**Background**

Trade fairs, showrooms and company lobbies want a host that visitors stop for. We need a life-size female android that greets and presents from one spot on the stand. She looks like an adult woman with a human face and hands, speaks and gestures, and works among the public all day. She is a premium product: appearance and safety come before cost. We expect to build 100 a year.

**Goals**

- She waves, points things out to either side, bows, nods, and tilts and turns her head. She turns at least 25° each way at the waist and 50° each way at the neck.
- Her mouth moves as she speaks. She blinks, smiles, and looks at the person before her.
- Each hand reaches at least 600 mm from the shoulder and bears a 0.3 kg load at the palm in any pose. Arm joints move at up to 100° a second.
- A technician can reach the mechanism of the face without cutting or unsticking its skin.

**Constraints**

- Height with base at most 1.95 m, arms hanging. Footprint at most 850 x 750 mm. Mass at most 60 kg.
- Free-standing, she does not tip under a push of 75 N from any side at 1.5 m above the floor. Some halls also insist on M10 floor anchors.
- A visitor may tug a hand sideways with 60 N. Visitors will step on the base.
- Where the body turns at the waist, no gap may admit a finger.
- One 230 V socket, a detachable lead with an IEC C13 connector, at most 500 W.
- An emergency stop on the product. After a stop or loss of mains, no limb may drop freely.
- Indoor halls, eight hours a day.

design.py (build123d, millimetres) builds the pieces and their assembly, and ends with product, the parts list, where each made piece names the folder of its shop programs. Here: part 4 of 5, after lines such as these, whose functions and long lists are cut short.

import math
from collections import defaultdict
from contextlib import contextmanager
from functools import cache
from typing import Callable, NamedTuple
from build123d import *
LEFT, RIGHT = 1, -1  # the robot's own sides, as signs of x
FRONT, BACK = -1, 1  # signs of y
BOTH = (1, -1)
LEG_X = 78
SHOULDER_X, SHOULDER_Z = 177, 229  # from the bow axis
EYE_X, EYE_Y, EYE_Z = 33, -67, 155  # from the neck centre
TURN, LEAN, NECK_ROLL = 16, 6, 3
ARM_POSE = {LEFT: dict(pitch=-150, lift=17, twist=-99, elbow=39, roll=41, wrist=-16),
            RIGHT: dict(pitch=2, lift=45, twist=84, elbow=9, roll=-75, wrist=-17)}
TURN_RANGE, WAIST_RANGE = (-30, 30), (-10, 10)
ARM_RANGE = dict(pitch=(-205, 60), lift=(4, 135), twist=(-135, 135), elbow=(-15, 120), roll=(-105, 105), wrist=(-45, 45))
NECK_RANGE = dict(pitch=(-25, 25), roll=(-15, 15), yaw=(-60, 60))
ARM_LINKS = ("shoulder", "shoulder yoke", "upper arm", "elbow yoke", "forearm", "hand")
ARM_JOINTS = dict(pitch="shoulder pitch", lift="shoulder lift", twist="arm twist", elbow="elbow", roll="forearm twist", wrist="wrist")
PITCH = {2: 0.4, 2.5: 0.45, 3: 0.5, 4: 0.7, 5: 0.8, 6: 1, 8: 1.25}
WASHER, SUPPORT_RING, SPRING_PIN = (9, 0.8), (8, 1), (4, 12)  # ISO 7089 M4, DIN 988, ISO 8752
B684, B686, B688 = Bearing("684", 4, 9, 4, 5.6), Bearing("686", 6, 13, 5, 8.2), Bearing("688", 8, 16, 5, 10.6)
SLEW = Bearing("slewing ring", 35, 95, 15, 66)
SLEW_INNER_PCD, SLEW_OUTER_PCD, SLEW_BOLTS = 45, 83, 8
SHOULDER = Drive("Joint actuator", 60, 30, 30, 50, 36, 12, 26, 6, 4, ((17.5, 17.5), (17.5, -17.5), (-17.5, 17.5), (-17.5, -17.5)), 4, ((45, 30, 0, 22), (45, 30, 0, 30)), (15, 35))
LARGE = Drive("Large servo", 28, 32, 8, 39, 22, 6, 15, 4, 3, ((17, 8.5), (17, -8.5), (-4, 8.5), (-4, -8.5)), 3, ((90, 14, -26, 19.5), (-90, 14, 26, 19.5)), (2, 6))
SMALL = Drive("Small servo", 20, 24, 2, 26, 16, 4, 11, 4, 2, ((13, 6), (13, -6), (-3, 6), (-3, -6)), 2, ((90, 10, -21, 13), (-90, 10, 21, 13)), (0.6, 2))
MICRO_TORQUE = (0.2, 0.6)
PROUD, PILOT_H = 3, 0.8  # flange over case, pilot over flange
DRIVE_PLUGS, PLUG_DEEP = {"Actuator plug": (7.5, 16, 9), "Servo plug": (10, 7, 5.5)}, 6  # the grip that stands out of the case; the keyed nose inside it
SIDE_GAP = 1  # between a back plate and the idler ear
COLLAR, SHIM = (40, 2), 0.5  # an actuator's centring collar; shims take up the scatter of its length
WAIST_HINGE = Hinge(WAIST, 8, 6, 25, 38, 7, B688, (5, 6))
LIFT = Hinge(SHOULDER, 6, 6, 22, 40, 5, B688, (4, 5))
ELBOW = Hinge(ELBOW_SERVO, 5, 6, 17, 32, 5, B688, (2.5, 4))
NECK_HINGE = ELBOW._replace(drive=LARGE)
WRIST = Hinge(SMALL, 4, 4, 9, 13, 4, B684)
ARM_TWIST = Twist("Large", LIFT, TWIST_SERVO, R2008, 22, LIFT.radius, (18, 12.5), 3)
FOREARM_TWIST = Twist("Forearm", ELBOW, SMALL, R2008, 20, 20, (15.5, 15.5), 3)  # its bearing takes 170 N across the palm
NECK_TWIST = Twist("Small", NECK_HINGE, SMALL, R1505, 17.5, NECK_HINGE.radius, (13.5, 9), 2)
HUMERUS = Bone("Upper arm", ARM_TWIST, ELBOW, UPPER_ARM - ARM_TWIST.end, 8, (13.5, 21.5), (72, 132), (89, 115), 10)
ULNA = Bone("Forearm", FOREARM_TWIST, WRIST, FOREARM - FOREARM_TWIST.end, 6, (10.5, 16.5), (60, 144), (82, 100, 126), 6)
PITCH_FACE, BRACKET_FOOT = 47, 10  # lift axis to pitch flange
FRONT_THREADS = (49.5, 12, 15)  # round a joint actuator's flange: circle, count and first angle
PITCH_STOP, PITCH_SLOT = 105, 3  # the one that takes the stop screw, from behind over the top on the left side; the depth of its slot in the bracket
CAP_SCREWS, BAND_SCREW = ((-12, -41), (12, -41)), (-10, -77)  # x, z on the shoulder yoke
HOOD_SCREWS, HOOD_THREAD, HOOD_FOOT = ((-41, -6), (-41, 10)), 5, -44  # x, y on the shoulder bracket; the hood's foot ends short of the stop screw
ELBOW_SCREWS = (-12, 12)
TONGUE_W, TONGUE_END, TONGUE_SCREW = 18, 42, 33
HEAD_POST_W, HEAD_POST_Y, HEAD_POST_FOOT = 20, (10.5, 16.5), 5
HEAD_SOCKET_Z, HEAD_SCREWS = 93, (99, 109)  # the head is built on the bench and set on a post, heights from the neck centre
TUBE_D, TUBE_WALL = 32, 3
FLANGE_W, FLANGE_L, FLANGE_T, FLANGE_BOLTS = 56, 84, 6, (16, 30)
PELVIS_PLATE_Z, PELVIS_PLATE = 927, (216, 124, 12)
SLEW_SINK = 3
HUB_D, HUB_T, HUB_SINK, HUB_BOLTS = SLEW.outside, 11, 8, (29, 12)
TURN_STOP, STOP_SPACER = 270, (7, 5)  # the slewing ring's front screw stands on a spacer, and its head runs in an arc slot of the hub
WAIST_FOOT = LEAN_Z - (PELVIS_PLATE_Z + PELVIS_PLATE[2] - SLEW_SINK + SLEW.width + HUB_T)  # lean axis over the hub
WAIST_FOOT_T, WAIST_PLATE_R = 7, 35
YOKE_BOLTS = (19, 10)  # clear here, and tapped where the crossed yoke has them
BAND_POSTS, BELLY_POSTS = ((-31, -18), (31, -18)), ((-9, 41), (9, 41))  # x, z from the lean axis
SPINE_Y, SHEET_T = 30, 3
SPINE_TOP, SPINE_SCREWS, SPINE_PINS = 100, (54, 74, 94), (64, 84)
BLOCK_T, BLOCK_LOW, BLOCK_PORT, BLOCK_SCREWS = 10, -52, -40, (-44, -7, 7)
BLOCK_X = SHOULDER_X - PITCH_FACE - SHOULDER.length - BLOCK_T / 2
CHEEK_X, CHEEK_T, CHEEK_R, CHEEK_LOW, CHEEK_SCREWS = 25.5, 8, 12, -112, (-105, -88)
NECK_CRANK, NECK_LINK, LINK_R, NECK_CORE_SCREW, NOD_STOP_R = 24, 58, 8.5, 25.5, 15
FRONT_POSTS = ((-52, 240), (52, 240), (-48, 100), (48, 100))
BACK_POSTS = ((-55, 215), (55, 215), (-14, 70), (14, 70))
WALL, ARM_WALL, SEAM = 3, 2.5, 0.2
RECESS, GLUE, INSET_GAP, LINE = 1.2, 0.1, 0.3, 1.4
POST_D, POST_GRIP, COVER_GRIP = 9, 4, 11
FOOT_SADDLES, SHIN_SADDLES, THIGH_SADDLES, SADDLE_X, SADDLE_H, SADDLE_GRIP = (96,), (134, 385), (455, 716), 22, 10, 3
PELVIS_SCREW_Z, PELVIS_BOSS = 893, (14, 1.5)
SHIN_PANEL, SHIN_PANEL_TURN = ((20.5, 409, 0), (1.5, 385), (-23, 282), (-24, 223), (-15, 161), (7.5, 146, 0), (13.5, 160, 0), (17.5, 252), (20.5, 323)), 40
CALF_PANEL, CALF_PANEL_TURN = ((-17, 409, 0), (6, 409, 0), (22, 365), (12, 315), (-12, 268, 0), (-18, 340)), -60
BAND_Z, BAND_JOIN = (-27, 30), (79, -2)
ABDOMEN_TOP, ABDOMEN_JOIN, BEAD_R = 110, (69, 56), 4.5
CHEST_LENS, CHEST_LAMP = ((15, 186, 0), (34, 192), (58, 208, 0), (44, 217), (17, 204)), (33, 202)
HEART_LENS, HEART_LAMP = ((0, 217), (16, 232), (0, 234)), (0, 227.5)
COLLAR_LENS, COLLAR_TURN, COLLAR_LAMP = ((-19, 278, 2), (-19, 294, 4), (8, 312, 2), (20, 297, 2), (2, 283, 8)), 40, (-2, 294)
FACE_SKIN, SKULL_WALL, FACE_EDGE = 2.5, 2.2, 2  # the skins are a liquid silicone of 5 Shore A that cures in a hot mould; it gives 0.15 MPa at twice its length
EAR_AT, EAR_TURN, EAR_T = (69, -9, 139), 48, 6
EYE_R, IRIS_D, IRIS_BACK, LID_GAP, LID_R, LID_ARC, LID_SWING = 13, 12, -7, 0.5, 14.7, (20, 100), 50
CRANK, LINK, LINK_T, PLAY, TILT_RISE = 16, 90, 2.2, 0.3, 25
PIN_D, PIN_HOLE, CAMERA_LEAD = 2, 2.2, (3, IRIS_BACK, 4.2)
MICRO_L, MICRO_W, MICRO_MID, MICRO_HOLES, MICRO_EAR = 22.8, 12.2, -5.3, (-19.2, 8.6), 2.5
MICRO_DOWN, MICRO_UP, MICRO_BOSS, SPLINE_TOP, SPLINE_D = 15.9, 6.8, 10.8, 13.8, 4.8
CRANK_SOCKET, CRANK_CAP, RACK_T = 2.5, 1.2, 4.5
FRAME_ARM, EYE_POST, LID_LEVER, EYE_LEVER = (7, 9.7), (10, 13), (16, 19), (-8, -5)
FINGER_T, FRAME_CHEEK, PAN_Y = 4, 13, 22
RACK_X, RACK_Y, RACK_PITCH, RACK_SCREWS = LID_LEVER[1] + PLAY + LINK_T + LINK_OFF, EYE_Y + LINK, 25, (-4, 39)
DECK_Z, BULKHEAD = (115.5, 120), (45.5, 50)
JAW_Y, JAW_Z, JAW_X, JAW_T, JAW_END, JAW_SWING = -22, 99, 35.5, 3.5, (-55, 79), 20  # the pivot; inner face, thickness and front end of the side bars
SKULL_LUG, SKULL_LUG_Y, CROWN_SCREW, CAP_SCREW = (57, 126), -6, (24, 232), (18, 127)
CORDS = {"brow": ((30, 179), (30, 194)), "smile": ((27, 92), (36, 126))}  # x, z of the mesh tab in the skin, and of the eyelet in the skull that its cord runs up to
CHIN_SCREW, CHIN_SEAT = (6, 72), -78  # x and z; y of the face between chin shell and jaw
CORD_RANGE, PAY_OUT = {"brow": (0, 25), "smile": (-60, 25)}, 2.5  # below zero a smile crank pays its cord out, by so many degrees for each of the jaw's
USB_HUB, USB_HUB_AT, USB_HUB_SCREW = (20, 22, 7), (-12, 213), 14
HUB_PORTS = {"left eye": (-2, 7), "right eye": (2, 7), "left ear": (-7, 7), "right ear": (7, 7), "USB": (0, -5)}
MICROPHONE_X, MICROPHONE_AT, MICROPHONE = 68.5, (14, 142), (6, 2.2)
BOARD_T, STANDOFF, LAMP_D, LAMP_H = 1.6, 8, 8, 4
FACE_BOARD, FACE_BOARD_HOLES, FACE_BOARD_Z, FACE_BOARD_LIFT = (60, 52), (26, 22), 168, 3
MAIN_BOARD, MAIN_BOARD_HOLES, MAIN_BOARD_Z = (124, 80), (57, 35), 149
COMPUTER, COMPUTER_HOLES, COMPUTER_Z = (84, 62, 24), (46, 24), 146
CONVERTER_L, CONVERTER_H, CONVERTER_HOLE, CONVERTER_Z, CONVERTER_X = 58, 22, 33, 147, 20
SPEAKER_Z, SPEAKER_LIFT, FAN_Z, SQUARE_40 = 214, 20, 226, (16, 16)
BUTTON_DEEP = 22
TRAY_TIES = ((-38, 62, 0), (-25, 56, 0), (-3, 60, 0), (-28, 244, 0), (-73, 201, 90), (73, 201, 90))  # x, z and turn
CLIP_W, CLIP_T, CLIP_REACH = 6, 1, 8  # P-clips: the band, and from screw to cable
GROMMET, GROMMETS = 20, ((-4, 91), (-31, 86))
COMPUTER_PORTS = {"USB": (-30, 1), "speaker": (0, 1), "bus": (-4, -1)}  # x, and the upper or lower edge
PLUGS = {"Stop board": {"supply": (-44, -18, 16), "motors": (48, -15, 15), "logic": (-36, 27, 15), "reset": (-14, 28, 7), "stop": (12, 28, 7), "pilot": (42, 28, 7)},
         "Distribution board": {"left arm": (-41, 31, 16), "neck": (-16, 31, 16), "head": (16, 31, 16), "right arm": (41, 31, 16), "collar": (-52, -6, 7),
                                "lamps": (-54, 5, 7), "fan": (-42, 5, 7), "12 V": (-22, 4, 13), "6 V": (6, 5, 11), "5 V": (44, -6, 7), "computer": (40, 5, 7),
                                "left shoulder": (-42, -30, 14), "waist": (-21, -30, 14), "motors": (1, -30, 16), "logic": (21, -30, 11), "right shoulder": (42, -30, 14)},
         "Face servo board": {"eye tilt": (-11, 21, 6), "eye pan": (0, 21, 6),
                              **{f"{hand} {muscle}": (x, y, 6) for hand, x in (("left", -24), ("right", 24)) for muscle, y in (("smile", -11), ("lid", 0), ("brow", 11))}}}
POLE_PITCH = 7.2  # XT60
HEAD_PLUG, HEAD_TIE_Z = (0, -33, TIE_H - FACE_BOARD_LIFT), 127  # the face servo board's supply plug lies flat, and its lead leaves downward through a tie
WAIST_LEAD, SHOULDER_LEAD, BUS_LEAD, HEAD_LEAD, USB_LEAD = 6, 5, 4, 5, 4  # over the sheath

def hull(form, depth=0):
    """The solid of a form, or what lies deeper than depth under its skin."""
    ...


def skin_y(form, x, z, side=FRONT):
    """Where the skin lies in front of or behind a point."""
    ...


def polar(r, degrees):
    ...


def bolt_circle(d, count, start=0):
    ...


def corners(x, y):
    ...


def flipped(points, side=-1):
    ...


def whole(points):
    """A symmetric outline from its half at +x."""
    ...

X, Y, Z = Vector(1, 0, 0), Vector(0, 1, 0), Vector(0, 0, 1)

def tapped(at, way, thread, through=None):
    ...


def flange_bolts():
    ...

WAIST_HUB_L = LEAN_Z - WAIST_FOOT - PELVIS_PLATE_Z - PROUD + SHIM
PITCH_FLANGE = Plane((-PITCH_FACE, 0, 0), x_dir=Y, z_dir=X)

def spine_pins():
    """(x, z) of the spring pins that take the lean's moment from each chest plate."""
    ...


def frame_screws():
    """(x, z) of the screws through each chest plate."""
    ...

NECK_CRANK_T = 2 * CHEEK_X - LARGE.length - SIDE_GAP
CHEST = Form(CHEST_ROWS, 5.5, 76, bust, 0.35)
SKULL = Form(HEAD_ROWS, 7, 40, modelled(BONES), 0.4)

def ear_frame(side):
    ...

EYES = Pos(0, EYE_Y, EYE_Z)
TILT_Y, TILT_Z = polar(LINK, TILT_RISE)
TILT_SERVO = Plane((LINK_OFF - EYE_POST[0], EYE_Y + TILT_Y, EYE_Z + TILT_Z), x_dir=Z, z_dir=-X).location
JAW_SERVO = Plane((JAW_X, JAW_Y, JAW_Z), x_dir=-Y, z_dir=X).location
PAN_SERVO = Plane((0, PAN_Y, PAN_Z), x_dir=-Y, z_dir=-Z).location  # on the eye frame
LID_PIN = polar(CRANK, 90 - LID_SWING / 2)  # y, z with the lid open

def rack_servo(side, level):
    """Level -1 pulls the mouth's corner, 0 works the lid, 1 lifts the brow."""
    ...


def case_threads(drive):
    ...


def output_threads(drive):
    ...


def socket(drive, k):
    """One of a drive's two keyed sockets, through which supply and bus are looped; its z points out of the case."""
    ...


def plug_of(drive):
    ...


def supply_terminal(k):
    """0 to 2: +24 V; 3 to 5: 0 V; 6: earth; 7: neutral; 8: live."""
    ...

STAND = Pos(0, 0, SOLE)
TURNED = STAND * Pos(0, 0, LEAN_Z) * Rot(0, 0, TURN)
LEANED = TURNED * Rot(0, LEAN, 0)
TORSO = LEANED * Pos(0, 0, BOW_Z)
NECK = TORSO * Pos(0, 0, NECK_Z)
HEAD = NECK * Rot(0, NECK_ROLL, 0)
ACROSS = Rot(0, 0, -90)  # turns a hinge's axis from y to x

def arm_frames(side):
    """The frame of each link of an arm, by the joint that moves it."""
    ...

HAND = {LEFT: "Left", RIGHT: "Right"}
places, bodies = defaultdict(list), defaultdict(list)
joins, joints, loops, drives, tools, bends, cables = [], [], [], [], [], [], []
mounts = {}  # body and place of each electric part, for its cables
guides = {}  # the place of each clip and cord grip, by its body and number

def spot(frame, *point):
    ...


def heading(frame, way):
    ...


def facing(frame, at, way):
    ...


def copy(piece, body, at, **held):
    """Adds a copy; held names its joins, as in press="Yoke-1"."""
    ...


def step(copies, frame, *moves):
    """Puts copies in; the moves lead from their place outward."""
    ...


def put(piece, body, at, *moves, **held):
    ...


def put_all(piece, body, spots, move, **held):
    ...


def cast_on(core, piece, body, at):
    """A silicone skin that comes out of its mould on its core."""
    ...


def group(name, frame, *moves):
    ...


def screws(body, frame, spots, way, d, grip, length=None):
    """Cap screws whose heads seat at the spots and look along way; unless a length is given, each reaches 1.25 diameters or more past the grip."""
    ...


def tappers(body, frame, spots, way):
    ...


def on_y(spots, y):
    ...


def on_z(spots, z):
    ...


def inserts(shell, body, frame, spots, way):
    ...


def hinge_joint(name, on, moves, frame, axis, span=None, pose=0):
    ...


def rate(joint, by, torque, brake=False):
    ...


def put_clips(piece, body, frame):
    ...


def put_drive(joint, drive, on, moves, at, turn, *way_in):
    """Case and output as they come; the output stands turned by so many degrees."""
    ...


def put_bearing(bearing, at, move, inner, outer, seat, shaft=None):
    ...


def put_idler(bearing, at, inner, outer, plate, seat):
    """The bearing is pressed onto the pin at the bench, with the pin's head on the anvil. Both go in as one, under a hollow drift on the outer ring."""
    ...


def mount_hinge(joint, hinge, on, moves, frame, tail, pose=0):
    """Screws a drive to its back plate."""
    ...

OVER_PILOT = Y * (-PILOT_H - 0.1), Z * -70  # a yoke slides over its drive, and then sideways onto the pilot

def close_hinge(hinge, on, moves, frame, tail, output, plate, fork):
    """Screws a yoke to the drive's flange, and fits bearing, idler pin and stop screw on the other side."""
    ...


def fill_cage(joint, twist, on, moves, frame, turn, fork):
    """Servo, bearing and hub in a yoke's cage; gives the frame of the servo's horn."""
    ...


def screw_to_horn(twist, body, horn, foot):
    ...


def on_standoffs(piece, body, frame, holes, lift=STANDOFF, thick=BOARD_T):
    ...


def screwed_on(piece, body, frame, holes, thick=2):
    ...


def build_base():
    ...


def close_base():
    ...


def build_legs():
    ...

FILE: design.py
def build_waist():
    plate, seat = STAND * Pos(0, 0, PELVIS_PLATE_Z), PELVIS_PLATE[2] - SLEW_SINK
    pelvis = put("Pelvis plate", "base", plate, Z * 20)
    screws("base", plate, on_z(flange_bolts(), -FLANGE_T), -Z, 8, FLANGE_T)
    put_all("Cable bush", "base", [plate * Pos(side * LEG_X, 0, PELVIS_PLATE[2]) for side in BOTH], Z * 10, press=pelvis)
    put_clips("Pelvis plate", "base", plate)
    put_all("Shim", "base", [plate * Pos(*at, -SHIM) for at in SHOULDER.feet], Z * -5)  # picked so that the flange just meets the hub
    put_drive("waist turn", SHOULDER, "base", "waist", plate * Pos(0, 0, PROUD - SHIM) * Rot(0, 0, 90), TURN - 90, Z * -20)
    screws("base", plate, on_z(SHOULDER.feet, seat - 5.2), Z, 4, seat - 5.2)
    ring_ = plate * Pos(0, 0, seat)
    step([copy("Slewing ring outer", "base", ring_), copy("Slewing ring inner", "waist", ring_ * Rot(0, 0, TURN))], ring_, Z * 20)
    grip, (stop, *plain) = SLEW.width - 4.2, bolt_circle(SLEW_OUTER_PCD, SLEW_BOLTS, TURN_STOP)
    screws("base", ring_, on_z(plain, grip), Z, 4, grip, 20)
    put("Stop spacer", "base", ring_ * Pos(*stop, grip), Z * 10)
    screws("base", ring_, on_z([stop], grip + STOP_SPACER[1]), Z, 4, grip + STOP_SPACER[1], 25)
    top = TURNED * Pos(0, 0, -WAIST_FOOT)
    put("Waist hub", "waist", top * Pos(0, 0, -WAIST_HUB_L), Z * 30)
    screws("waist", top, on_z(SHOULDER.bolts, -HUB_SINK), Z, 4, WAIST_HUB_L - HUB_SINK)
    screws("waist", top, on_z(bolt_circle(SLEW_INNER_PCD, SLEW_BOLTS), -4.2), Z, 4, HUB_T - 4.2, 16)
    bracket = put("Waist bracket", "waist", TURNED, Z * 20)
    screws("waist", top, on_z(corners(*HUB_BOLTS), WAIST_FOOT_T), Z, 5, WAIST_FOOT_T)
    put_clips("Waist bracket", "waist", TURNED)
    upturned = TURNED * Rot(0, 180, 0)
    output = mount_hinge("waist lean", WAIST_HINGE, "waist", "abdomen", upturned, 90, -LEAN)
    lower, upper = LEANED * Rot(0, 180, 0), TORSO * ACROSS
    with group("waist cross", lower, *OVER_PILOT):
        forks = put("Waist yoke", "abdomen", lower), put("Waist yoke", "abdomen", upper, Z * 20)
        for frame in (upper, lower):
            screws("abdomen", frame, on_z(corners(*YOKE_BOLTS), -WAIST_HINGE.web), Z, 4, WAIST_HINGE.web_t, 2 * WAIST_HINGE.web_t)
    close_hinge(WAIST_HINGE, "waist", "abdomen", upturned, 90, output, bracket, forks[0])
    with group("spine foot", upper, *(-move for move in OVER_PILOT)):
        foot = put("Spine foot", "chest", upper)
        output = mount_hinge("waist bow", WAIST_HINGE, "chest", "abdomen", upper, 90)
    close_hinge(WAIST_HINGE, "chest", "abdomen", upper, 90, output, foot, forks[1])
    hinge_joint("waist turn", "base", "waist", TURNED, Z, TURN_RANGE, TURN)
    hinge_joint("waist lean", "waist", "abdomen", TURNED, Y, WAIST_RANGE, LEAN)
    hinge_joint("waist bow", "abdomen", "chest", TORSO, X, WAIST_RANGE)


def build_neck():
    """The pitch servo lies between the cheeks, and tips the cross through a parallel link."""
    crank = NECK * Plane((LARGE.length - CHEEK_X, 0, -NECK_LINK), x_dir=-Z, z_dir=X).location
    upturned, fork_at = NECK * Rot(0, 180, 0), HEAD * Rot(0, 180, 0)
    cheeks = {RIGHT: put("Neck cheek", "chest", NECK * Pos(-CHEEK_X, 0, 0) * Rot(0, 0, 90))}
    put_drive("neck pitch", LARGE, "chest", "neck crank", crank, 0, Z * 20)
    screws("chest", crank, on_z(LARGE.feet, -LARGE.length - CHEEK_T), -Z, LARGE.foot, CHEEK_T)
    put("Neck crank", "neck crank", crank * Rot(0, 0, 180), Z * 10)
    screws("neck crank", crank, on_z(LARGE.bolts, NECK_CRANK_T - 3.2), Z, LARGE.bolt, NECK_CRANK_T - 3.2)
    with group("neck cross", NECK, X * 60):
        cross = put("Neck cross", "neck cross", NECK)
        output = mount_hinge("neck roll", NECK_HINGE, "neck cross", "neck", upturned, 90, -NECK_ROLL)
        with group("neck yoke", fork_at, *OVER_PILOT):
            fork = put("Neck yoke", "neck", fork_at)
            horn = fill_cage("neck yaw", NECK_TWIST, "neck", "head", fork_at, 0, fork)
            put("Head post", "head", HEAD * Pos(0, 0, NECK_TWIST.end), Z * 10)
            screw_to_horn(NECK_TWIST, "head", horn, HEAD_POST_FOOT)
            put_clips("Neck yoke", "neck", fork_at)
        close_hinge(NECK_HINGE, "neck cross", "neck", upturned, 90, output, cross, fork)
    link = NECK * Plane((CHEEK_X, -NECK_CRANK, 0), x_dir=-Z, z_dir=X).location
    link_eyes = {"neck cross": link, "neck crank": link * Pos(NECK_LINK, 0, 0)}
    with group("neck link", link, Z * 10):
        bar_ = put("Neck link", "neck link", link)
        for body, eye in link_eyes.items():
            put("Link sleeve", body, eye * Rot(180, 0, 0), Z * 6, press=put_bearing(B686, eye, Z * 6, body, "neck link", bar_))
    for body, eye in link_eyes.items():
        put("Support ring", body, eye * Pos(0, 0, B686.width), Z * 5)
        screws(body, eye, [(0, 0, B686.width + SUPPORT_RING[1])], Z, 4, SIDE_GAP + B686.width + SUPPORT_RING[1])
    cheeks[LEFT] = put("Neck cheek", "chest", NECK * Pos(CHEEK_X, 0, 0) * ACROSS, Y * 20)
    for side in BOTH:
        put_idler(B688, facing(NECK, (side * (CHEEK_X + 1), 0, 0), side * X), "neck cross", "chest", cross, cheeks[side])
        screws("neck cross", NECK, [(side * (CHEEK_X - SIDE_GAP), 0, -NOD_STOP_R)], side * X, 3, 0)
    hinge_joint("neck pitch", "chest", "neck cross", NECK, X, NECK_RANGE["pitch"])
    hinge_joint("neck crank", "chest", "neck crank", crank, Z)
    hinge_joint("neck link", "neck cross", "neck link", link, Z)
    loops.append({"between": ["neck link", "neck crank"], "at": spot(link, NECK_LINK, 0, 0), "axis": heading(link, Z)})
    hinge_joint("neck roll", "neck cross", "neck", NECK, Y, NECK_RANGE["roll"], NECK_ROLL)
    hinge_joint("neck yaw", "neck", "head", HEAD, Z, NECK_RANGE["yaw"])


def build_chest():
    sheet = lambda y: TORSO * Plane.XZ.offset(-y).location
    outward = lambda side, y, x, z: TORSO * Plane((x, y, z), x_dir=-side * X, z_dir=side * Y).location
    front, back = -SPINE_Y - SHEET_T, SPINE_Y + SHEET_T
    ears = ((0, CONVERTER_HOLE), (0, -CONVERTER_HOLE))
    pins = lambda side: put_all("Spring pin", "chest", [outward(side, side * back, *at) for at in spine_pins()], Z * 14, press="Spine foot-1")
    with group("spine plate", TORSO, Y * -70):
        put("Grommet", "chest", sheet(-SPINE_Y) * Pos(GROMMETS[0]), Z * 6, snap=put("Spine plate", "chest", sheet(-SPINE_Y)))
        screwed_on("Converter 6 V", "chest", outward(BACK, -SPINE_Y, -CONVERTER_X, CONVERTER_Z), ears)
        screwed_on("Converter 5 V", "chest", outward(BACK, -SPINE_Y, CONVERTER_X, CONVERTER_Z), ears)
    pins(FRONT)
    screws("chest", TORSO, on_y(frame_screws()[:len(SPINE_SCREWS)], front), -Y, 4, SHEET_T, 10)
    for side in BOTH:
        name, at = HAND[side].lower(), TORSO * Pos(side * BLOCK_X, 0, SHOULDER_Z)
        with group(f"{name} shoulder drive", at, Y * 30):
            put("Shoulder block", "chest", at * Rot(0, 0, -90 * side))
            flange = at * Plane((side * (BLOCK_T / 2 + SHOULDER.length), 0, 0), x_dir=Y, z_dir=side * X).location
            turn = -90 * (side == LEFT)  # both have their sockets behind and below
            put_drive(f"{name} shoulder pitch", SHOULDER, "chest", f"{name} shoulder", flange * Rot(0, 0, turn), -turn + side * ARM_POSE[side]["pitch"], Z * 20)
            screws("chest", flange, on_z(SHOULDER.feet, -SHOULDER.length - BLOCK_T), -Z, SHOULDER.foot, BLOCK_T)
            stop = flange * Pos(*polar(FRONT_THREADS[0] / 2, 90 + side * (PITCH_STOP - 90)), -PROUD)
            for k in range(2):  # they lift the stop screw's head into the bracket's slot
                put("Washer", "chest", stop * Pos(0, 0, k * WASHER[1]), Z * 5)
            screws("chest", stop, [(0, 0, 2 * WASHER[1])], Z, 4, 2 * WASHER[1], 10)
    with group("neck", NECK, Z * 80):
        build_neck()
    screws("chest", TORSO, on_y(frame_screws()[len(SPINE_SCREWS):], front), -Y, 4, SHEET_T, 10)
    with group("tray", TORSO, Y * 40):
        tray = put("Electronics tray", "chest", sheet(back))
        put_all("Grommet", "chest", [sheet(back) * Pos(at) for at in GROMMETS], Z * 6, snap=tray)
        put_all("Cable tie", "chest", [outward(BACK, back, x, z) * Rot(0, 0, turn) for x, z, turn in TRAY_TIES], Z * 10, glue=tray)
        screwed_on("Converter 12 V", "chest", outward(FRONT, SPINE_Y, 0, CONVERTER_Z), ears)
    pins(BACK)
    screws("chest", TORSO, on_y(frame_screws(), back), Y, 4, SHEET_T, 10)
    on_standoffs("Distribution board", "chest", outward(BACK, back, 0, MAIN_BOARD_Z), MAIN_BOARD_HOLES)
    screwed_on("Fan", "chest", outward(BACK, back, 0, FAN_Z), corners(*SQUARE_40), 10)
    screwed_on("Computer", "chest", outward(FRONT, front, 0, COMPUTER_Z), corners(*COMPUTER_HOLES))
    on_standoffs("Loudspeaker", "chest", outward(FRONT, front, 0, SPEAKER_Z), SQUARE_40, SPEAKER_LIFT, 2)


def close_legs():
    for side in BOTH:
        hand = HAND[side]
        for name, frame, x, heights, panels in (("Foot", STAND * Pos(side * LEG_X, 0, 0), 0, FOOT_SADDLES, ()),
                                               (f"{hand} shin", STAND, side * LEG_X, SHIN_SADDLES, (("shin panel", SHIN_PANEL_TURN), ("calf panel", CALF_PANEL_TURN))),
                                               (f"{hand} thigh", STAND, side * LEG_X, THIGH_SADDLES, (("knee cap", 0),))):
            spots = [(x + s * SADDLE_X, z) for z in heights for s in BOTH]
            put(name + " back", "base", frame, *((Y * 18, Z * 20, X * side * 100) if name == "Foot" else [Y * 120]))
            screws("base", frame, [(x, TUBE_D / 2 + SADDLE_GRIP, z) for z in heights], Y, 3, SADDLE_GRIP, 6)
            with group(f"{hand} {name.split()[-1]} shell".lower(), frame, Y * -120):
                shell = put(name + " front", "base", frame)
                inserts(shell, "base", frame, on_y(spots, -SEAM), Y)
                for panel, turn in panels:
                    put(f"{hand} {panel}", "base", frame, Vector(polar(50, side * turn - 90)), glue=shell)
            screws("base", frame, on_y(spots, POST_GRIP), Y, 3, POST_GRIP, 10)
    for side, name in ((FRONT, "Pelvis front"), (BACK, "Pelvis back")):
        put(name, "base", STAND, Y * side * 120)
        screws("base", STAND, on_y([(s * LEG_X, PELVIS_SCREW_Z) for s in BOTH], side * (TUBE_D / 2 + SADDLE_GRIP)), side * Y, 3, SADDLE_GRIP, 6)
    for side in BOTH:
        put(f"{HAND[side]} hip disc", "base", STAND, X * side * 30, glue="Pelvis front-1")
        put(f"{HAND[side]} pelvis inset", "base", STAND, Y * -30, glue="Pelvis front-1")


def put_lamp(shell, frame, x, z):
    """A lamp sits in its hole, just behind the lens."""
    floor = hull(CHEST, RECESS).moved(frame.inverse())
    reach = min(-hit.Y for dx, dz in bolt_circle(LAMP_D, 8) for hit, _ in floor.find_intersection_points(Axis((x + dx, 0, z + dz), -Y)) if hit.Y < 0)
    at = facing(TORSO * frame, (x, LAMP_H + 0.6 - reach, z), -Y)
    mounts[put("Lamp", "chest", at, Z * 12, glue=shell)] = "chest", at


def close_trunk():
    for name, body, frame, (x, z), posts, y in (("Waist band", "waist", TURNED, BAND_JOIN, BAND_POSTS, WAIST_HINGE.back[1]),
                                                ("Abdomen", "abdomen", LEANED, ABDOMEN_JOIN, BELLY_POSTS, WAIST_HINGE.outer)):
        with group(name.lower() + " back", frame, Y * 120):
            inserts(put(name + " back", body, frame), body, frame, on_y(((x, z), (-x, z)), SEAM), -Y)
        screws(body, frame, on_y(posts, y + POST_GRIP), Y, 3, POST_GRIP, 10)
        put(name + " front", body, frame, Y * -120)
        screws(body, frame, on_y(((x, z), (-x, z)), -POST_GRIP), -Y, 3, POST_GRIP, 10)
    put("Waist inset", "waist", TURNED, Y * -30, glue="Waist band front-1")
    with group("chest front", TORSO, Y * -120):
        shell = put("Chest front", "chest", TORSO)
        inserts(shell, "chest", TORSO, on_y(FRONT_POSTS, -SPINE_Y - SHEET_T), Y)
        for at in (CHEST_LAMP, HEART_LAMP, *flipped([CHEST_LAMP])):
            put_lamp(shell, Pos(), *at)
        for name in ("Sternum inset", "Middle lens", *(f"{hand} chest {piece}" for hand in HAND.values() for piece in ("window", "grille", "lens"))):
            put(name, "chest", TORSO, Y * -60, glue=shell)
    screws("chest", TORSO, on_y(FRONT_POSTS, -SPINE_Y), Y, 3, SHEET_T)
    with group("neck sleeve", HEAD, Z * 110):
        put("Neck core", "neck", HEAD, Z * 90, glue=put("Neck skin", "neck", HEAD))  # silicone adhesive
    screws("neck", HEAD, on_z([(0, s * NECK_CORE_SCREW) for s in BOTH], NECK_HINGE.sole + POST_GRIP), Z, 3, POST_GRIP, 10)
    with group("collar", HEAD, Z * 150):
        collar = put("Collar", "chest", TORSO)
        for side in BOTH:
            put_lamp(collar, Rot(0, 0, side * COLLAR_TURN), side * COLLAR_LAMP[0], COLLAR_LAMP[1])
            put(f"{HAND[side]} collar lens", "chest", TORSO, Vector(polar(30, side * COLLAR_TURN - 90)), glue=collar)
    screws("chest", TORSO, [(s * BLOCK_X, 0, SHOULDER_Z + SPINE_Y + POST_GRIP) for s in BOTH], Z, 3, POST_GRIP, 10)


def close_back():
    """Last of the shells, once the leads of head and collar are plugged in."""
    put("Chest back", "chest", TORSO, Y * 120)
    screws("chest", TORSO, on_y(BACK_POSTS, SPINE_Y + SHEET_T + POST_GRIP), Y, 3, POST_GRIP)


def close_bone(bone, body, frame):
    spots = [(0, z) for z in bone.posts]
    with group(f"{body} cover", frame, Y * -60):
        inserts(put(bone.name + " cover", body, frame), body, frame, on_y(spots, bone.spine[0]), Y)
    put(bone.name + " lid", body, frame, Y * 50)
    screws(body, frame, on_y(spots, bone.spine[0] + COVER_GRIP), Y, 3, COVER_GRIP)


def build_arm(side):
    hand, at, pose = HAND[side].lower(), arm_frames(side), ARM_POSE[side]
    shoulder, deltoid, upper, elbow, forearm, palm = links = [f"{hand} {link}" for link in ARM_LINKS]
    name = {key: f"{hand} {joint}" for key, joint in ARM_JOINTS.items()}
    bracket = put("Shoulder bracket", shoulder, at["pitch"], X * 30)
    screws(shoulder, at["pitch"] * PITCH_FLANGE.location, on_z(SHOULDER.bolts, BRACKET_FOOT), Z, SHOULDER.bolt, BRACKET_FOOT)
    lift_output = mount_hinge(name["lift"], LIFT, shoulder, deltoid, at["pitch"], 180, pose["lift"])
    put("Shoulder hood", shoulder, at["pitch"], Z * 40)
    screws(shoulder, at["pitch"], on_z(HOOD_SCREWS, SHOULDER.flange / 2 + POST_GRIP), Z, 3, POST_GRIP)
    with group(f"{hand} arm", at["lift"], *OVER_PILOT):
        shoulder_fork = put("Shoulder yoke", deltoid, at["lift"])
        horn = fill_cage(name["twist"], ARM_TWIST, deltoid, upper, at["lift"], -side * pose["twist"], shoulder_fork)
        put_clips("Shoulder yoke", deltoid, at["lift"])
        put("Arm band", deltoid, at["lift"], Z * -60)
        for s in BOTH:
            screws(deltoid, at["lift"], on_y([BAND_SCREW], s * (ARM_TWIST.cage + POST_GRIP)), s * Y, 3, POST_GRIP)
        humerus = put("Upper arm frame", upper, at["twist"], Z * -30)
        screw_to_horn(ARM_TWIST, upper, horn, HUMERUS.foot)
        put_clips("Upper arm frame", upper, at["twist"])
        output = mount_hinge(name["elbow"], ELBOW, upper, elbow, at["twist"], 90, pose["elbow"])
        with group(elbow, at["elbow"], *OVER_PILOT):
            fork = put("Elbow yoke", elbow, at["elbow"])
            horn = fill_cage(name["roll"], FOREARM_TWIST, elbow, forearm, at["elbow"], -side * pose["roll"], fork)
        close_hinge(ELBOW, upper, elbow, at["twist"], 90, output, humerus, fork)
        put("Elbow cover", elbow, at["elbow"], X * -50)
        screws(elbow, at["elbow"], [(-ELBOW.radius - POST_GRIP, y, -ELBOW.web - ELBOW.web_t / 2) for y in ELBOW_SCREWS], -X, 2, POST_GRIP)
        ulna = put("Forearm frame", forearm, at["roll"], Z * -20)
        screw_to_horn(FOREARM_TWIST, forearm, horn, ULNA.foot)
        put_clips("Forearm frame", forearm, at["roll"])
        output = mount_hinge(name["wrist"], WRIST, forearm, palm, at["roll"], 90, pose["wrist"])
        close_hinge(WRIST, forearm, palm, at["roll"], 90, output, ulna, put("Wrist yoke", palm, at["wrist"], *OVER_PILOT))
        glove = at["wrist"] * Rot(0, 0, 90)
        with group(palm, glove, Z * -60):
            skin = cast_on(put(f"{HAND[side]} hand core", palm, glove), f"{HAND[side]} hand skin", palm, glove)
        screws(palm, glove, [(0, WRIST.radius + 2, -TONGUE_SCREW)], Y, 3, 2, 8)
        close_bone(HUMERUS, upper, at["twist"])
        close_bone(ULNA, forearm, at["roll"])
    close_hinge(LIFT, shoulder, deltoid, at["pitch"], 180, lift_output, bracket, shoulder_fork)
    for s, half in ((FRONT, "front"), (BACK, "back")):
        put("Shoulder cap " + half, deltoid, at["lift"], Y * s * 60)
        screws(deltoid, at["lift"], on_y(CAP_SCREWS, s * (LIFT.outer + POST_GRIP)), s * Y, 3, POST_GRIP)
    axes = dict(pitch=side * X, lift=-Y, twist=side * Z, elbow=-Y, roll=side * Z, wrist=-Y)
    for key, on, moves in zip(ARM_JOINTS, ["chest", *links], links):
        hinge_joint(name[key], on, moves, at[{"twist": "lift", "roll": "elbow"}.get(key, key)], axes[key], ARM_RANGE[key], pose[key])
    tools.append({"on": skin, "at": spot(glove, 0, -13, -75), "payload_kg": 0.3})
    bends.extend([skin, f"{piece}-{len(places[piece])}"] for piece in ("Forearm frame", "Small servo case"))  # the soft cuff brushes them at the range's ends


def put_micro(joint, on, moves, at):
    pair = [copy("Micro servo case", on, at), copy("Micro servo output", moves, at)]
    step(pair, at, Z * (MICRO_DOWN + 1))
    tappers(on, at, [(x, 0, MICRO_EAR) for x in MICRO_HOLES], Z)
    rate(joint, pair, MICRO_TORQUE)
    mounts[joint] = on, at


def cranked_servo(joint, on, at, turn, span=None):
    """A micro servo with a crank. With a span it pulls a cord, and is an axis itself; without, a link leads to its axis."""
    body, crank = joint + " crank", at * Pos(0, 0, SPLINE_TOP) * Rot(0, 0, turn)
    put_micro(joint, on, body, at)
    lever = put("Servo crank", body, crank, Z * 4)
    screws(body, crank, [(0, 0, CRANK_CAP)], Z, 2, CRANK_CAP)
    hinge_joint(joint if span else body, on, body, crank, Z * math.copysign(1, -turn), span)
    return body, crank * Pos(CRANK, 0, 0), lever


def put_pin(body, at, into, length=6, lowered=0):
    from_above = [Vector(heading(at.inverse() * HEAD, Z * lowered))] if lowered else []
    put(f"Headed pin 2x{length}", body, at, Z * (length + 0.5), *from_above, press=into)


def put_link(name, body, lever, at, crank):
    """A link along the x of at, from a lever on its underside to a crank on its top or underside."""
    crank_body, crank_pin, crank_copy = crank
    put("Eye link", name, at, X * -110)
    put_pin(body, at * Pos(0, 0, LINK_T + 0.2), lever)
    put_pin(crank_body, crank_pin * Pos(0, 0, CRANK_CAP + PLAY + LINK_T + 0.2), crank_copy, lowered=60)
    hinge_joint(name, body, name, at, Z)
    loops.append({"between": [name, crank_body], "at": spot(crank_pin), "axis": heading(at, Z)})


def build_eyes():
    eyes = HEAD * EYES
    with group("eyes", eyes, Z * 70):
        frame = put("Eye frame", "eye frame", eyes)
        crank_body, crank_pin, crank = cranked_servo("eye pan", "eye frame", eyes * PAN_SERVO, 180)
        balls = {}
        for side, hand in HAND.items():
            body, at = f"{hand.lower()} eye", eyes * Pos(side * EYE_X, 0, 0)
            balls[side] = put("Eyeball", body, at, Y * -30)
            put("Eye pin", body, at * Pos(0, 0, -8), Z * 24, glue=balls[side])
            mounts[put("Eye camera", body, at, Y * -10, glue=balls[side])] = body, at
        bar_ = eyes * Pos(0, PAN_Y + CRANK, EYE_LEVER[0] - PLAY - LINK_T)
        put("Pan bar", "pan bar", bar_, Z * -10)
        put_pin(crank_body, facing(bar_, (0, 0, -0.2), -Z), crank)
        for side, hand in HAND.items():
            put_pin(f"{hand.lower()} eye", facing(bar_, (side * EYE_X, -PAN_Y, -0.2), -Z), balls[side])
    hinge_joint("eye tilt", "head", "eye frame", eyes, X, (-20, 20))
    hinge_joint("eye pan", "eye frame", "left eye", eyes * Pos(EYE_X, 0, 0), Z, (-30, 30))
    hinge_joint("right eye", "eye frame", "right eye", eyes * Pos(-EYE_X, 0, 0), Z)
    hinge_joint("pan bar", "left eye", "pan bar", bar_ * Pos(EYE_X, -PAN_Y, 0), Z)
    loops.extend({"between": ["pan bar", body], "at": spot(bar_, *at), "axis": heading(eyes, Z)} for body, at in ((crank_body, (0, 0)), ("right eye", (-EYE_X, -PAN_Y))))
    return frame

def build_face():
    """On the bench, with the back of the skull open."""
    eyes = HEAD * EYES
    chassis = put("Head chassis", "head", HEAD)
    tilt = cranked_servo("eye tilt", "head", HEAD * TILT_SERVO, 0)
    flange = HEAD * JAW_SERVO
    with group("jaw servo", flange, Z * 30):
        put_drive("jaw", SMALL, "head", "jaw", flange, 0)
    screws("head", flange, on_z(SMALL.feet, -SMALL.length - RACK_T), -Z, SMALL.foot, RACK_T)
    put("Jaw", "jaw", HEAD, X * (PILOT_H + 0.1), Z * -50)
    screws("jaw", flange, on_z(SMALL.bolts, JAW_T), Z, SMALL.bolt, JAW_T, 8)
    put_pin("head", facing(HEAD, (-JAW_X - JAW_T - 0.2, JAW_Y, JAW_Z), -X), chassis, 10)
    put("Upper teeth", "head", HEAD, Y * -30, glue=chassis)
    hinge_joint("jaw", "head", "jaw", HEAD * Pos(0, JAW_Y, JAW_Z), X, (0, JAW_SWING))
    frame = build_eyes()
    put_link("tilt link", "eye frame", frame, eyes * Plane((-EYE_POST[0], 0, CRANK), x_dir=(0, TILT_Y, TILT_Z), z_dir=-X).location, tilt)
    for side, hand in HAND.items():
        name, at = hand.lower(), eyes * Pos(side * EYE_X, 0, 0)
        lid = put(f"{hand} eyelid", f"{name} lid", at, Vector(0, *polar(30, 120)))
        pin = eyes * Plane((side * (FRAME_ARM[0] - 0.2), 0, 0), x_dir=-Y, z_dir=-side * X).location
        put("Pivot pin", "head", pin, Z * 10.5, X * 30)  # slips in from the front with tweezers; the skull keeps it
        put("Lid pin", "head", facing(eyes, (side * (EYE_X + EYE_R + PLAY), 0, 0), side * X), Z * 5, glue=chassis)
        hinge_joint(f"{name} lid", "head", f"{name} lid", at, X, (0, LID_SWING))
        with group(f"{name} servo rack", HEAD, Z * 80):
            put(f"{hand} servo rack", "head", HEAD)
            crank = cranked_servo(f"{name} lid", "head", HEAD * rack_servo(side, 0), -side * (90 - LID_SWING / 2))
            for level, muscle in ((-1, "smile"), (1, "brow")):
                mounts[f"{name} {muscle} cord"] = cranked_servo(f"{name} {muscle}", "head", HEAD * rack_servo(side, level), -side * 90, CORD_RANGE[muscle])[:2]
        tappers("head", HEAD, [(side * (RACK_X + RACK_T / 2), y, DECK_Z[1] + MICRO_EAR) for y in RACK_SCREWS], Z)
        put_link(f"{name} lid link", f"{name} lid", lid, eyes * Plane((side * (LID_LEVER[1] + PLAY), *LID_PIN), x_dir=Y, z_dir=side * X).location, crank)
    board = HEAD * Plane((0, BULKHEAD[1] + FACE_BOARD_LIFT, FACE_BOARD_Z), x_dir=-X, z_dir=Y).location
    put("Face servo board", "head", board, Z * 20)
    tappers("head", board, on_z(corners(*FACE_BOARD_HOLES), BOARD_T), Z)
    mounts["Face servo board"] = "head", board
    put("Cable tie", "head", board * Pos(0, HEAD_TIE_Z - FACE_BOARD_Z, -FACE_BOARD_LIFT), Z * 10, glue=chassis)
    hub_ = HEAD * Plane(on_y([USB_HUB_AT], BULKHEAD[1])[0], x_dir=-X, z_dir=Y).location
    put("USB hub", "head", hub_, Z * 20)
    tappers("head", hub_, [(0, side * USB_HUB_SCREW, MICRO_EAR) for side in BOTH], Z)
    mounts["USB hub"] = "head", hub_


def put_mask():
    """Silicone adhesive on primer holds the skin to the skull at forehead, nose and rim, and to the chin shell. The cords are tied to the cranks from behind.
    With them untied and four screws out, all from behind, the mask comes off whole and lays the eyes' mechanism bare."""
    with group("mask", HEAD, Y * -110):
        skull = put("Skull front", "head", HEAD)
        inserts(skull, "head", HEAD, on_y(whole((SKULL_LUG,)), SKULL_LUG_Y), Y)
        with group("face skin", HEAD, Y * -110):
            skin = put("Face skin", "head", HEAD, glue=skull)
            for name in handed("brow tab", "smile tab"):
                put(name, "head", HEAD, Y * 100, glue=skin)
            put("Chin shell", "jaw", HEAD, Y * 100)
    screws("head", HEAD, on_y(whole((SKULL_LUG,)), SKULL_LUG_Y + POST_GRIP), Y, 3, POST_GRIP, 10)
    tappers("jaw", HEAD, on_y(whole((CHIN_SCREW,)), CHIN_SEAT + MICRO_EAR), Y)
    return skin


def build_head():
    """With wig and cap off, two screws and three plugs free the whole head."""
    with group("head", HEAD, Z * 70):
        build_face()
        skin = put_mask()
    seats = [(0, HEAD_POST_Y[1] + POST_GRIP, z) for z in HEAD_SCREWS]
    put_all("Washer", "head", [facing(HEAD, at, Y) for at in seats], Z * 5)
    screws("head", HEAD * Pos(0, WASHER[1], 0), seats, Y, 4, POST_GRIP + WASHER[1])
    cap = put("Skull cap", "head", HEAD, Y * 100)
    tappers("head", HEAD, [(s * x, y + MICRO_EAR, z) for (x, z), y in ((CROWN_SCREW, FACE_EDGE), (CAP_SCREW, BULKHEAD[1])) for s in BOTH], Y)
    for side, hand in HAND.items():
        at = facing(HEAD, (side * MICROPHONE_X, *MICROPHONE_AT), side * X)
        mounts[put("Microphone", "head", at, Z * 8, glue=cap)] = "head", at
        put(f"{hand} ear", "head", HEAD * ear_frame(side), Vector(polar(30, 90 - side * (90 + EAR_TURN))), glue=skin)  # silicone adhesive
        for hair in ("eyebrow", "eyelashes"):
            put(f"{hand} {hair}", "head", HEAD, Y * -20, sew=skin)  # punched into the silicone hair by hair, without thread
    put("Wig", "head", HEAD, Vector(0, 100, 100), glue=cap)  # on wig tape, which peels off for service
    bends.extend([skin, piece] for piece in ("Chin shell-1", "Jaw-1"))
    bends.append(["Neck skin-1", "Collar-1"])


def build():
    build_base()
    build_legs()
    build_waist()
    build_chest()
    for side in BOTH:
        build_arm(side)
    close_legs()
    close_trunk()
    build_head()
    close_back()
    close_base()
    wire()


# ---------------------------------------------------------------- cables
LINK_FRAMES = {"base": STAND, "waist": TURNED, "abdomen": LEANED, "chest": TORSO, "neck cross": NECK, **dict.fromkeys(("neck", "head", "eye frame", "left eye", "right eye"), HEAD),
               **{f"{HAND[side].lower()} {link}": frame for side in BOTH for link, frame in zip(ARM_LINKS, arm_frames(side).values())}}

PAIR, SERVO_LEAD = ("red rubber", "black rubber"), ("brown rubber", "red rubber", "orange rubber")

# The points that each cable passes, on the link named before them; a number is one of that link's clips, passed forward or backward.
ROUTES = {
    "live": ("base", (165, 94, -27), (200, 82, -25), (164, 57, -24), (134, 54, -24), (126, 14, -36), (148, 0, -42), (159, -30, -45), (156, -80, -32)),
    "neutral": ("base", (209, 75, -25), (164, 51, -24), (135, 46, -25), (137, 14, -38), (158, 2, -42), (172, -35, -45), (165, -82, -33), (145, -122, -24)),
    "earth": ("base", (88, 96, -38), (51, 103, -46), (17, 78, -47)),
    "supply earth": ("base", (139, -134, -35)),
    "rear earth": ("base", (203, 25, -47), (239, 27, -40), (240, 66, -30), (206, 71, -17), (192, 22, -16)),
    "front earth": ("base", (202, -157, -47), (239, -156, -40), (240, -195, -30), (206, -201, -17), (191, -152, -15)),
    "supply plus": ("base", (135, -214, -21), (105, -235, -46), (28, -233, -47), (-64, -234, -48), (-128, -216, -48), (-162, -140, -49), (-179, -31, -43),
                    (-193, 28, -15), (-200, 63, -7)),
    "motor plus": ("base", (-97, 78, -7), (-74, 69, -14), (-76, 11, -28), (-79, -5, 16), (-77, -4, 56), (-75, -3, 163), (-75, -2, 378), (-75, -1, 760),
                   (-76, 1, 880), (-75, -1, 935), (-67, -9, 971), "abdomen", (-55, -4, 11), (-50, 22, 71), "chest", (-36, 38, 22), (-23, 44, 66),
                   (-24, 72, 95), (-13, 75, 109)),
    "supply minus": ("base", (137, -215, -29), (120, -233, -45), (36, -242, -46), (-63, -242, -47), (-134, -222, -48), (-170, -142, -49), (-188, -31, -41),
                     (-201, 21, -15), (-203, 56, -7)),
    "motor minus": ("base", (-99, 62, -8), (-81, 43, -18), (-80, 11, -28), (-83, -8, 14), (-82, -5, 53), (-81, -3, 165), (-81, -3, 379), (-81, -3, 761),
                    (-82, -1, 878), (-79, -3, 938), (-72, -11, 971), "abdomen", (-64, -4, 12), "chest", (-42, 42, 0), (-14, 43, 29), (-2, 44, 66), (0, 62, 78),
                    (2, 76, 105)),
    "logic": ("base", (-181, 125, -12), (-113, 131, -16), (-56, 133, -32), (19, 115, -45), (62, 69, -37), (72, 42, -35), (79, 3, -18), (80, -2, 10),
              (79, -1, 40), (78, -2, 235), (78, -3, 654), (78, -3, 868), (76, 0, 944), "abdomen", (65, -2, 13), (54, 26, 64), "chest", (40, 43, -10),
              (-6, 57, 11), (-28, 50, 34), (-35, 40, 56), (-44, 47, 73), (-50, 75, 95)),
    "stop": ("base", (19, 87, -35), (34, 21, -47), (1, -24, -48), (-33, 21, -46), (-48, 67, -34), (-87, 101, -11), (-129, 116, -9)),
    "reset": ("base", (-29, 85, -29), (-2, 33, -35), (-18, -16, -24), (-47, 26, -16), (-64, 69, -14), (-100, 96, -9), (-155, 114, -11)),
    "pilot": ("base", (-20, 122, -17), (-3, 101, -42), (20, 29, -51), (-6, 8, -51), (-28, 46, -50), (-55, 107, -35), (-99, 120, -13)),
    "12 V": ("chest", (-11, 22, 105), (-5, 31, 90), (3, 53, 87), (9, 72, 103), (13, 80, 119), (19, 75, 144)),
    "6 V": ("chest", (-10, -16, 100), (-17, 1, 86), (-24, 18, 82), (-30, 36, 84), (-33, 55, 96), (-30, 65, 121), (-22, 72, 135), (-11, 68, 149)),
    "5 V": ("chest", (16, -13, 98), (-13, 6, 99), (-32, 34, 91), (-39, 58, 96), (-40, 72, 120), (-43, 63, 139)),
    "computer": ("chest", (-5, -34, 93), (-13, -10, 80), (-30, 22, 80), (-37, 37, 83), (-49, 58, 95), (-56, 72, 122), (-47, 69, 145)),
    "fan": ("chest", (59, 59, 191), (50, 71, 172)),
    "waist bow": ("chest", (22, 72, 112), (23, 77, 103), (24, 76, 83), (21, 66, 62), (-1, 52, 33)),
    "waist lean": ("chest", (0, -59, -22), "abdomen", (9, -58, 54), (44, -34, 35), "waist", (51, -24, 24)),
    "waist turn": ("waist", (-54, 4, -32), (-58, 20, -39), (-47, 38, -43), (-40, 42, -42), 1, (34, 43, -40), (57, 44, -49), "base", (53, 65, 945), (53, 69, 929),
                   (45, 71, 916), (30, 71, 908), (5, 68, 910), -1, (-44, 67, 934), (-58, 64, 931), (-67, 58, 922), (-67, 49, 910), (-59, 42, 901), (-43, 36, 897)),
    "neck pitch": ("chest", (16, 76, 190), (17, 78, 221), (12, 57, 253), (-3, 34, 260), (-17, 24, 246), (-22, 22, 214), (-16, 8, 199), (-9, -9, 202)),
    "neck roll": ("chest", (17, 19, 224), (33, 27, 234), (37, 35, 249), (35, 36, 260), "neck cross", (29, 32, -34), (20, 20, -27)),
    "neck yaw": ("neck cross", (-19, -23, -23), "neck", (-23, -32, 0), (-24, -22, 22)),
    "jaw": ("neck", (-25, 15, 69), "head", (-35, 5, 82), (-32, -15, 82), (-16, -29, 79), (0, -40, 82)),
    "head": ("chest", (-22, 79, 196), (-25, 77, 213), (-26, 43, 241), (-42, 35, 262), (-50, 27, 270), (-51, 11, 285), "neck", (-36, 11, 9), (-30, 20, 26), (-26, 21, 42), -1,
             "head", (13, 22, 72), (20, 31, 88), (13, 53, 104), (0, 58, 126)),
    "lamp 4": ("chest", (60, 66, 154), (64, 47, 183), (60, 38, 228), (54, 34, 257), (39, -12, 281)),
    "lamp 1": ("chest", (68, 66, 169), (48, 47, 215), (47, 35, 259), (46, 0, 271), (42, -36, 255), (35, -59, 215)),
    "lamp 2": ("chest", (28, -72, 206), (19, -65, 211), (3, -64, 223)),
    "lamp 3": ("chest", (-5, -63, 224), (-18, -65, 212), (-27, -71, 205)),
    "lamp 5": ("chest", (17, -34, 277), (0, -35, 270), (-19, -34, 278)),
    "left shoulder pitch": ("chest", (47, 74, 126), (74, 72, 152), (91, 43, 168), (98, 35, 190)),
    "left shoulder lift": ("chest", (118, 2, 179), (121, 0, 178), (139, -16, 184), (138, -44, 198), (142, -52, 231), "left shoulder", (-30, 32, -31)),
    "left arm twist": ("chest", (49, 77, 194), (59, 67, 208), (69, 43, 203), (97, 46, 182), (100, 48, 164), (103, 14, 148), (123, 3, 172), (133, 0, 182),
                       (150, -34, 190), (143, -46, 207), "left shoulder yoke", (-31, 28, -17), (-26, 19, -30), 1, (-21, 16, -57), (-10, 16, -66)),
    "left elbow": ("left shoulder yoke", (-6, -16, -63), (-20, -15, -70), -2, "left upper arm", (26, -5, 139), (20, -18, 139), (3, -24, 141), (-12, -9, 136),
                   (-5, 6, 127), (4, 10, 121), 1, (12, 10, 93)),
    "left forearm twist": ("left upper arm", (-8, -21, 69), (-9, -23, 79), (-13, -16, 95), (-20, 5, 94), (-21, 10, 87), 2, (-19, 7, 36), "left elbow yoke",
                           (-38, -6, 19), (-50, 0, -3), (-29, 7, -43), (-14, 11, -55)),
    "left wrist": ("left elbow yoke", (22, -11, -62), 1, "left forearm", (20, 3, 133), (10, -14, 120), (-4, -25, 128), (-15, -16, 143), (-13, 1, 141), 1, (9, 4, 80), (11, -1, 48)),
    "left eye": ("left eye", (36, -59, 159), "head", (35, -40, 162), (30, -20, 178), (14, 20, 214), (2, 45, 227), (-1, 57, 230), (-9, 67, 224)),
    "left ear": ("head", (55, 29, 147), (49, 48, 185), (22, 62, 213), (0, 64, 219)),
    "left brow cord": ("head", (25, 2, 196), (28, -45, 195), (30, -76, 195), (30, -81.5, 191), (30, -82, 185)),
    "left smile cord": ("head", (22, 0, 142), (31, -42, 131), (35, -73, 127), (35, -82, 124), (34, -82.5, 120), (32, -81, 111), (30, -79, 102)),
    "right shoulder pitch": ("chest", (-48, 74, 126), (-73, 73, 150), (-91, 41, 170), (-98, 35, 189)),
    "right shoulder lift": ("chest", (-116, 5, 188), (-133, -1, 181), (-160, 14, 161), (-159, 37, 162), (-151, 48, 189), "right shoulder", (-27, -32, -26)),
    "right arm twist": ("chest", (-49, 80, 193), (-60, 70, 209), (-68, 44, 204), (-96, 42, 183), (-93, 43, 159), (-84, 12, 124), (-100, -21, 158),
                        (-122, -11, 177), (-136, -6, 181), (-151, -7, 184), "right shoulder yoke", (-36, 16, -22), (-28, 17, -30), 1, (-22, 16, -56),
                        (-13, 16, -64)),
    "right elbow": ("right shoulder yoke", (-6, -16, -61), (-20, -15, -69), -2, "right upper arm", (-24, -15, 139), (-11, -29, 136), (8, -30, 147), (29, -10, 154),
                    (30, 5, 141), (15, 10, 119), 1, (10, 3, 78)),
    "right forearm twist": ("right upper arm", (-8, -24, 73), (-9, -26, 79), (-17, -20, 100), (-24, 4, 99), (-24, 10, 91), 2, (-20, 5, 29), "right elbow yoke",
                            (-54, -7, 8), (-61, -2, -16), (-32, 6, -40), (-14, 11, -56)),
    "right wrist": ("right elbow yoke", (22, -11, -62), 1, "right forearm", (-21, -6, 129), (-5, -25, 121), (15, -20, 137), (17, -3, 137), 1, (9, 4, 80), (11, -1, 48)),
    "right eye": ("right eye", (-30, -59, 159), "head", (-31, -38, 162), (-30, -15, 180), (-27, 20, 212), (-24, 45, 226), (-24, 56, 227), (-16, 68, 223)),
    "right ear": ("head", (-55, 29, 147), (-50, 48, 185), (-38, 61, 210), (-24, 64, 218)),
    "right brow cord": ("head", (-25, 2, 196), (-28, -45, 195), (-30, -76, 195), (-30, -81.5, 191), (-30, -82, 185)),
    "right smile cord": ("head", (-22, 0, 142), (-31, -42, 131), (-35, -73, 127), (-35, -82, 124), (-34, -82.5, 120), (-32, -81, 111), (-30, -79, 102)),
    "eye pan": ("eye frame", (-1, -62, 184), (-2, -56, 195), (1, -33, 189), (2, -13, 180), "head", (-4, 24, 177), (0, 39, 192), (6, 53, 210), (6, 74, 204)),
    "eye tilt": ("head", (22, 49, 208), (20, 69, 201), (14, 69, 193)),
    "left brow": ("head", (45, 51, 179), (40, 68, 179), (31, 70, 179)),
    "left lid": ("head", (46, 51, 159), (39, 69, 164), (31, 70, 166)),
    "left smile": ("head", (40, 56, 139), (34, 68, 143), (27, 70, 151)),
    "right brow": ("head", (-48, 54, 184), (-44, 75, 186)),
    "right lid": ("head", (-45, 52, 160), (-38, 69, 164), (-31, 70, 166)),
    "right smile": ("head", (-46, 55, 135), (-30, 72, 152)),
    "USB": ("chest", (-32, -45, 197), (-52, -46, 220), (-69, -44, 244), (-61, -25, 266), (-43, -20, 280), "neck", (-36, -22, -4), (-32, -19, 25), (-25, -20, 45), 2,
            "head", (10, -21, 71), (27, -2, 87), (30, 23, 96), (29, 47, 106), (27, 62, 127), (17, 74, 162), (-5, 74, 199)),
}


def port(part, at, way=Z):
    body, frame = mounts[part][:2]
    return body, facing(frame, at, way)


def plug(board, name, shift=Vector()):
    return port(board, Vector(PLUGS[board][name]) + Z * BOARD_T + shift)


def jack(joint, k, way):
    """Where the lead leaves a drive's plug: straight up, or by one of its sides."""
    body, frame, drive = mounts[joint]
    size = Vector(DRIVE_PLUGS[plug_of(drive)])
    return body, facing(frame * socket(drive, k), Z * size.Z if way == Z else way * abs(way.dot(size)) / 2 + Z * (size.Z - 1) / 2, way)


def cable(name, d, start, end, *cores):
    """From one end along its route to the other; at each point it heads as the arc through its neighbours does.
    A sheathed cable has one finish. Loose cores have one each, and lie side by side within the diameter."""
    points, held = [(start[0], start[1].position)], {}
    for item in ROUTES.get(name, ()):
        if isinstance(item, str):
            body = item
        elif isinstance(item, int):
            guide, way = guides[body, abs(item)], Z * math.copysign(1, item)
            for side in (-1, 1):
                held[len(points)] = Vector(heading(guide, way))
                points.append((body, (guide * Pos(way * side * CLIP_W / 2)).position))
        else:
            points.append((body, (LINK_FRAMES[body] * Pos(item)).position))
    points.append((end[0], end[1].position))
    chords = [b - a for (_, a), (_, b) in zip(points, points[1:])]
    ways = [Vector(heading(start[1], Z)), *((a / a.dot(a) + b / b.dot(b)).normalized() for a, b in zip(chords, chords[1:])), Vector(heading(end[1], -Z))]
    ways = [held.get(k, way) for k, way in enumerate(ways)]
    cores = cores or ["black rubber"]
    core_d = round(d / (1 + 1 / math.sin(math.pi / len(cores))), 1) if cores[1:] else d
    for finish, at in zip(cores, bolt_circle(2, len(cores), 20)):
        aside, through = Vector(heading(start[1], at)), []
        for (body, point), way in zip(points, ways):
            aside = (aside - way * aside.dot(way)).normalized()
            through.append([body, list(point + aside * (d - core_d) / 2), list(way)])
        cables.append({"name": name, "d": core_d, "finish": finish, "through": through})


def chain(start, d, *links):
    """Supply and bus, looped from drive to drive. Each link is the joint, the socket on the way in, and the ways by which the leads leave both plugs."""
    for joint, k, way_in, way_out in links:
        cable(joint, d, start, jack(joint, k, way_in))
        start = jack(joint, -k, way_out)


def wire():
    supply = lambda k: port("Power supply", supply_terminal(k) + Vector(3.25, 0, -0.5), X)
    inlet = lambda x: port("Mains inlet", (x, 0, -24), -Z)
    earth = lambda k: port(f"Earth terminal-{k}", (0, -12, 1.7), -Y)
    stop, trunk, face = (lambda name, shift=Vector(), board=board: plug(board, name, shift) for board in PLUGS)
    computer = {name: port("Computer", (x, edge * (COMPUTER[1] / 2 - 3), COMPUTER[2] / 2), edge * Y) for name, (x, edge) in COMPUTER_PORTS.items()}
    hub_ = {name: port("USB hub", (*at, USB_HUB[2] - 3)) for name, at in HUB_PORTS.items()}
    cable("live", 2.8, inlet(12), supply(8), "brown rubber")
    cable("neutral", 2.8, inlet(18), supply(7), "blue rubber")
    cable("earth", 2.8, inlet(-12), earth(1), "green rubber")
    cable("supply earth", 2.8, earth(2), supply(6), "green rubber")
    cable("rear earth", 2.8, earth(3), earth(5), "green rubber")
    cable("front earth", 2.8, earth(4), earth(6), "green rubber")
    for pole, sign, k, colour in zip(("plus", "minus"), BOTH, (1, 4), PAIR):
        cable("supply " + pole, 3.6, supply(k), stop("supply", Y * sign * POLE_PITCH / 2), colour)
        cable("motor " + pole, 3.6, stop("motors", Y * sign * POLE_PITCH / 2), trunk("motors", X * sign * POLE_PITCH / 2), colour)
    cable("logic", 4, stop("logic"), trunk("logic"))
    for name, d, part, depth in (("stop", 3.5, "Stop button", BUTTON_DEEP), ("reset", 3, "Reset button", BUTTON_DEEP), ("pilot", 2.5, "Pilot lamp", 0)):
        cable(name, d, port(part, Z * -depth, -Z), stop(name))  # these and the covers' earth wires lie in loops, long enough for a cover to slide right off
    for rail, d, cores in (("12 V", 6, 3 * PAIR), ("6 V", 4.5, ()), ("5 V", 4, ())):
        cable(rail, d, port("Converter " + rail, (-12, -CONVERTER_L / 2, 9), -Y), trunk(rail), *cores)
    cable("computer", 4, computer["bus"], trunk("computer"))
    cable("speaker", 2, computer["speaker"], port("Loudspeaker", (0, -13, -12), -Y), *PAIR)
    cable("fan", 2, port("Fan", (-20, -10, 5), -X), trunk("fan"), *PAIR)
    chain(trunk("waist"), WAIST_LEAD, ("waist bow", 1, Z, Y), ("waist lean", 1, -Y, Z), ("waist turn", -1, Z, Z))
    chain(trunk("neck"), BUS_LEAD, ("neck pitch", -1, -Y, X), ("neck roll", 1, -X, X), ("neck yaw", 1, -X, X), ("jaw", 1, -X, Z))
    cable("head", HEAD_LEAD, trunk("head"), port("Face servo board", HEAD_PLUG, -Y))
    cable("USB", USB_LEAD, computer["USB"], hub_["USB"])
    for name, lamps in (("lamps", (1, 2, 3)), ("collar", (4, 5))):
        start = trunk(name)
        for k in lamps:
            cable(f"lamp {k}", 1.6, start, port(f"Lamp-{k}", X * 2, -Z), *PAIR)
            start = port(f"Lamp-{k}", X * -2, -Z)
    for side, hand in ((side, hand.lower()) for side, hand in HAND.items()):
        chain(trunk(hand + " shoulder"), SHOULDER_LEAD, (hand + " shoulder pitch", -1, Z, side * Y), (hand + " shoulder lift", -side, -side * X, Z))
        chain(trunk(hand + " arm"), BUS_LEAD, *((f"{hand} {ARM_JOINTS[key]}", *ends) for key, *ends in (("twist", -1, Y, -Y), ("elbow", -1, Z, Z), ("roll", -1, Y, X), ("wrist", -1, -Y, Z))))
        cable(hand + " eye", 1.2, port(f"Eye camera-{BOTH.index(side) + 1}", CAMERA_LEAD, Y), hub_[hand + " eye"], *PAIR, "white rubber", "green rubber")
        cable(hand + " ear", 1.2, port(f"Microphone-{BOTH.index(side) + 1}", Vector(), -Z), hub_[hand + " ear"], *PAIR)
        for muscle, (tab, eyelet) in CORDS.items():
            at, ahead = (Vector(side * p.X, skin_y(SKULL, p.X, p.Y) + FACE_SKIN + 1, p.Y) for p in (Vector(tab), Vector(tab) * 0.8 + Vector(eyelet) * 0.2))
            cable(f"{hand} {muscle} cord", 0.5, port(f"{hand} {muscle} cord", Z * (CRANK_CAP + 0.3), -side * Y), ("head", facing(HEAD, at, ahead - at)), "nylon")
    for servo in PLUGS["Face servo board"]:
        cable(servo, 2.2, port(servo, (MICRO_MID + MICRO_L / 2, 0, 3 - MICRO_DOWN), X), face(servo), *SERVO_LEAD)


# ---------------------------------------------------------------- what is made and what is bought
ALUMINIUM, SHEET_ALUMINIUM, STEEL, PIN_STEEL = "aluminium 6061-T6", "aluminium 5052-H32", "mild steel S235", "stainless steel 303"
GALVANISED, STAINLESS = "galvanised steel DX51D", "stainless steel 304"
WHITE, BLACK, SKIN_TONE = "#f1eff3 paint", "#101012 paint", "#ebc7b2 plastic"


def handed(*names):
    return [f"{hand} {name}" for name in names for hand in HAND.values()]


def made(material, finish, *names, **more):
    return {name: {"folder": name.lower().replace(" ", "_"), "material": material, "finish": finish, **more} for name in names}


def bought(name, material, finish, grams, holes=(), studs=()):
    threads = [{"male": False, "d": h.d, "pitch": PITCH.get(h.d, 1), "from": h.at, "to": Vector(h.at) + h.way * h.depth} for h in holes]
    threads += [{"male": True, "d": d, "pitch": PITCH.get(d, 1), "from": (0, 0, z0), "to": (0, 0, z1)} for d, z0, z1 in studs]
    return {"bought": name, "material": material, "finish": finish, "grams": grams, **({"threads": threads} if threads else {})}


def drive_pieces(drive, name, grams):
    name += ", {} N m rated, {} N m peak".format(*drive.torque)
    return {drive.name + " case": bought(name, "aluminium", BLACK, 0.85 * grams, case_threads(drive)),
            drive.name + " output": bought(name, "steel", "blackened steel", 0.15 * grams, output_threads(drive))}


def standoff_piece(d, length, grams):
    return bought(f"hexagon standoff M{d} x {length}, male-female, brass", "brass", "brass", grams, [tapped((0, 0, length), -Z, d, 2 * d)], [(d, 0, -d - 3)])
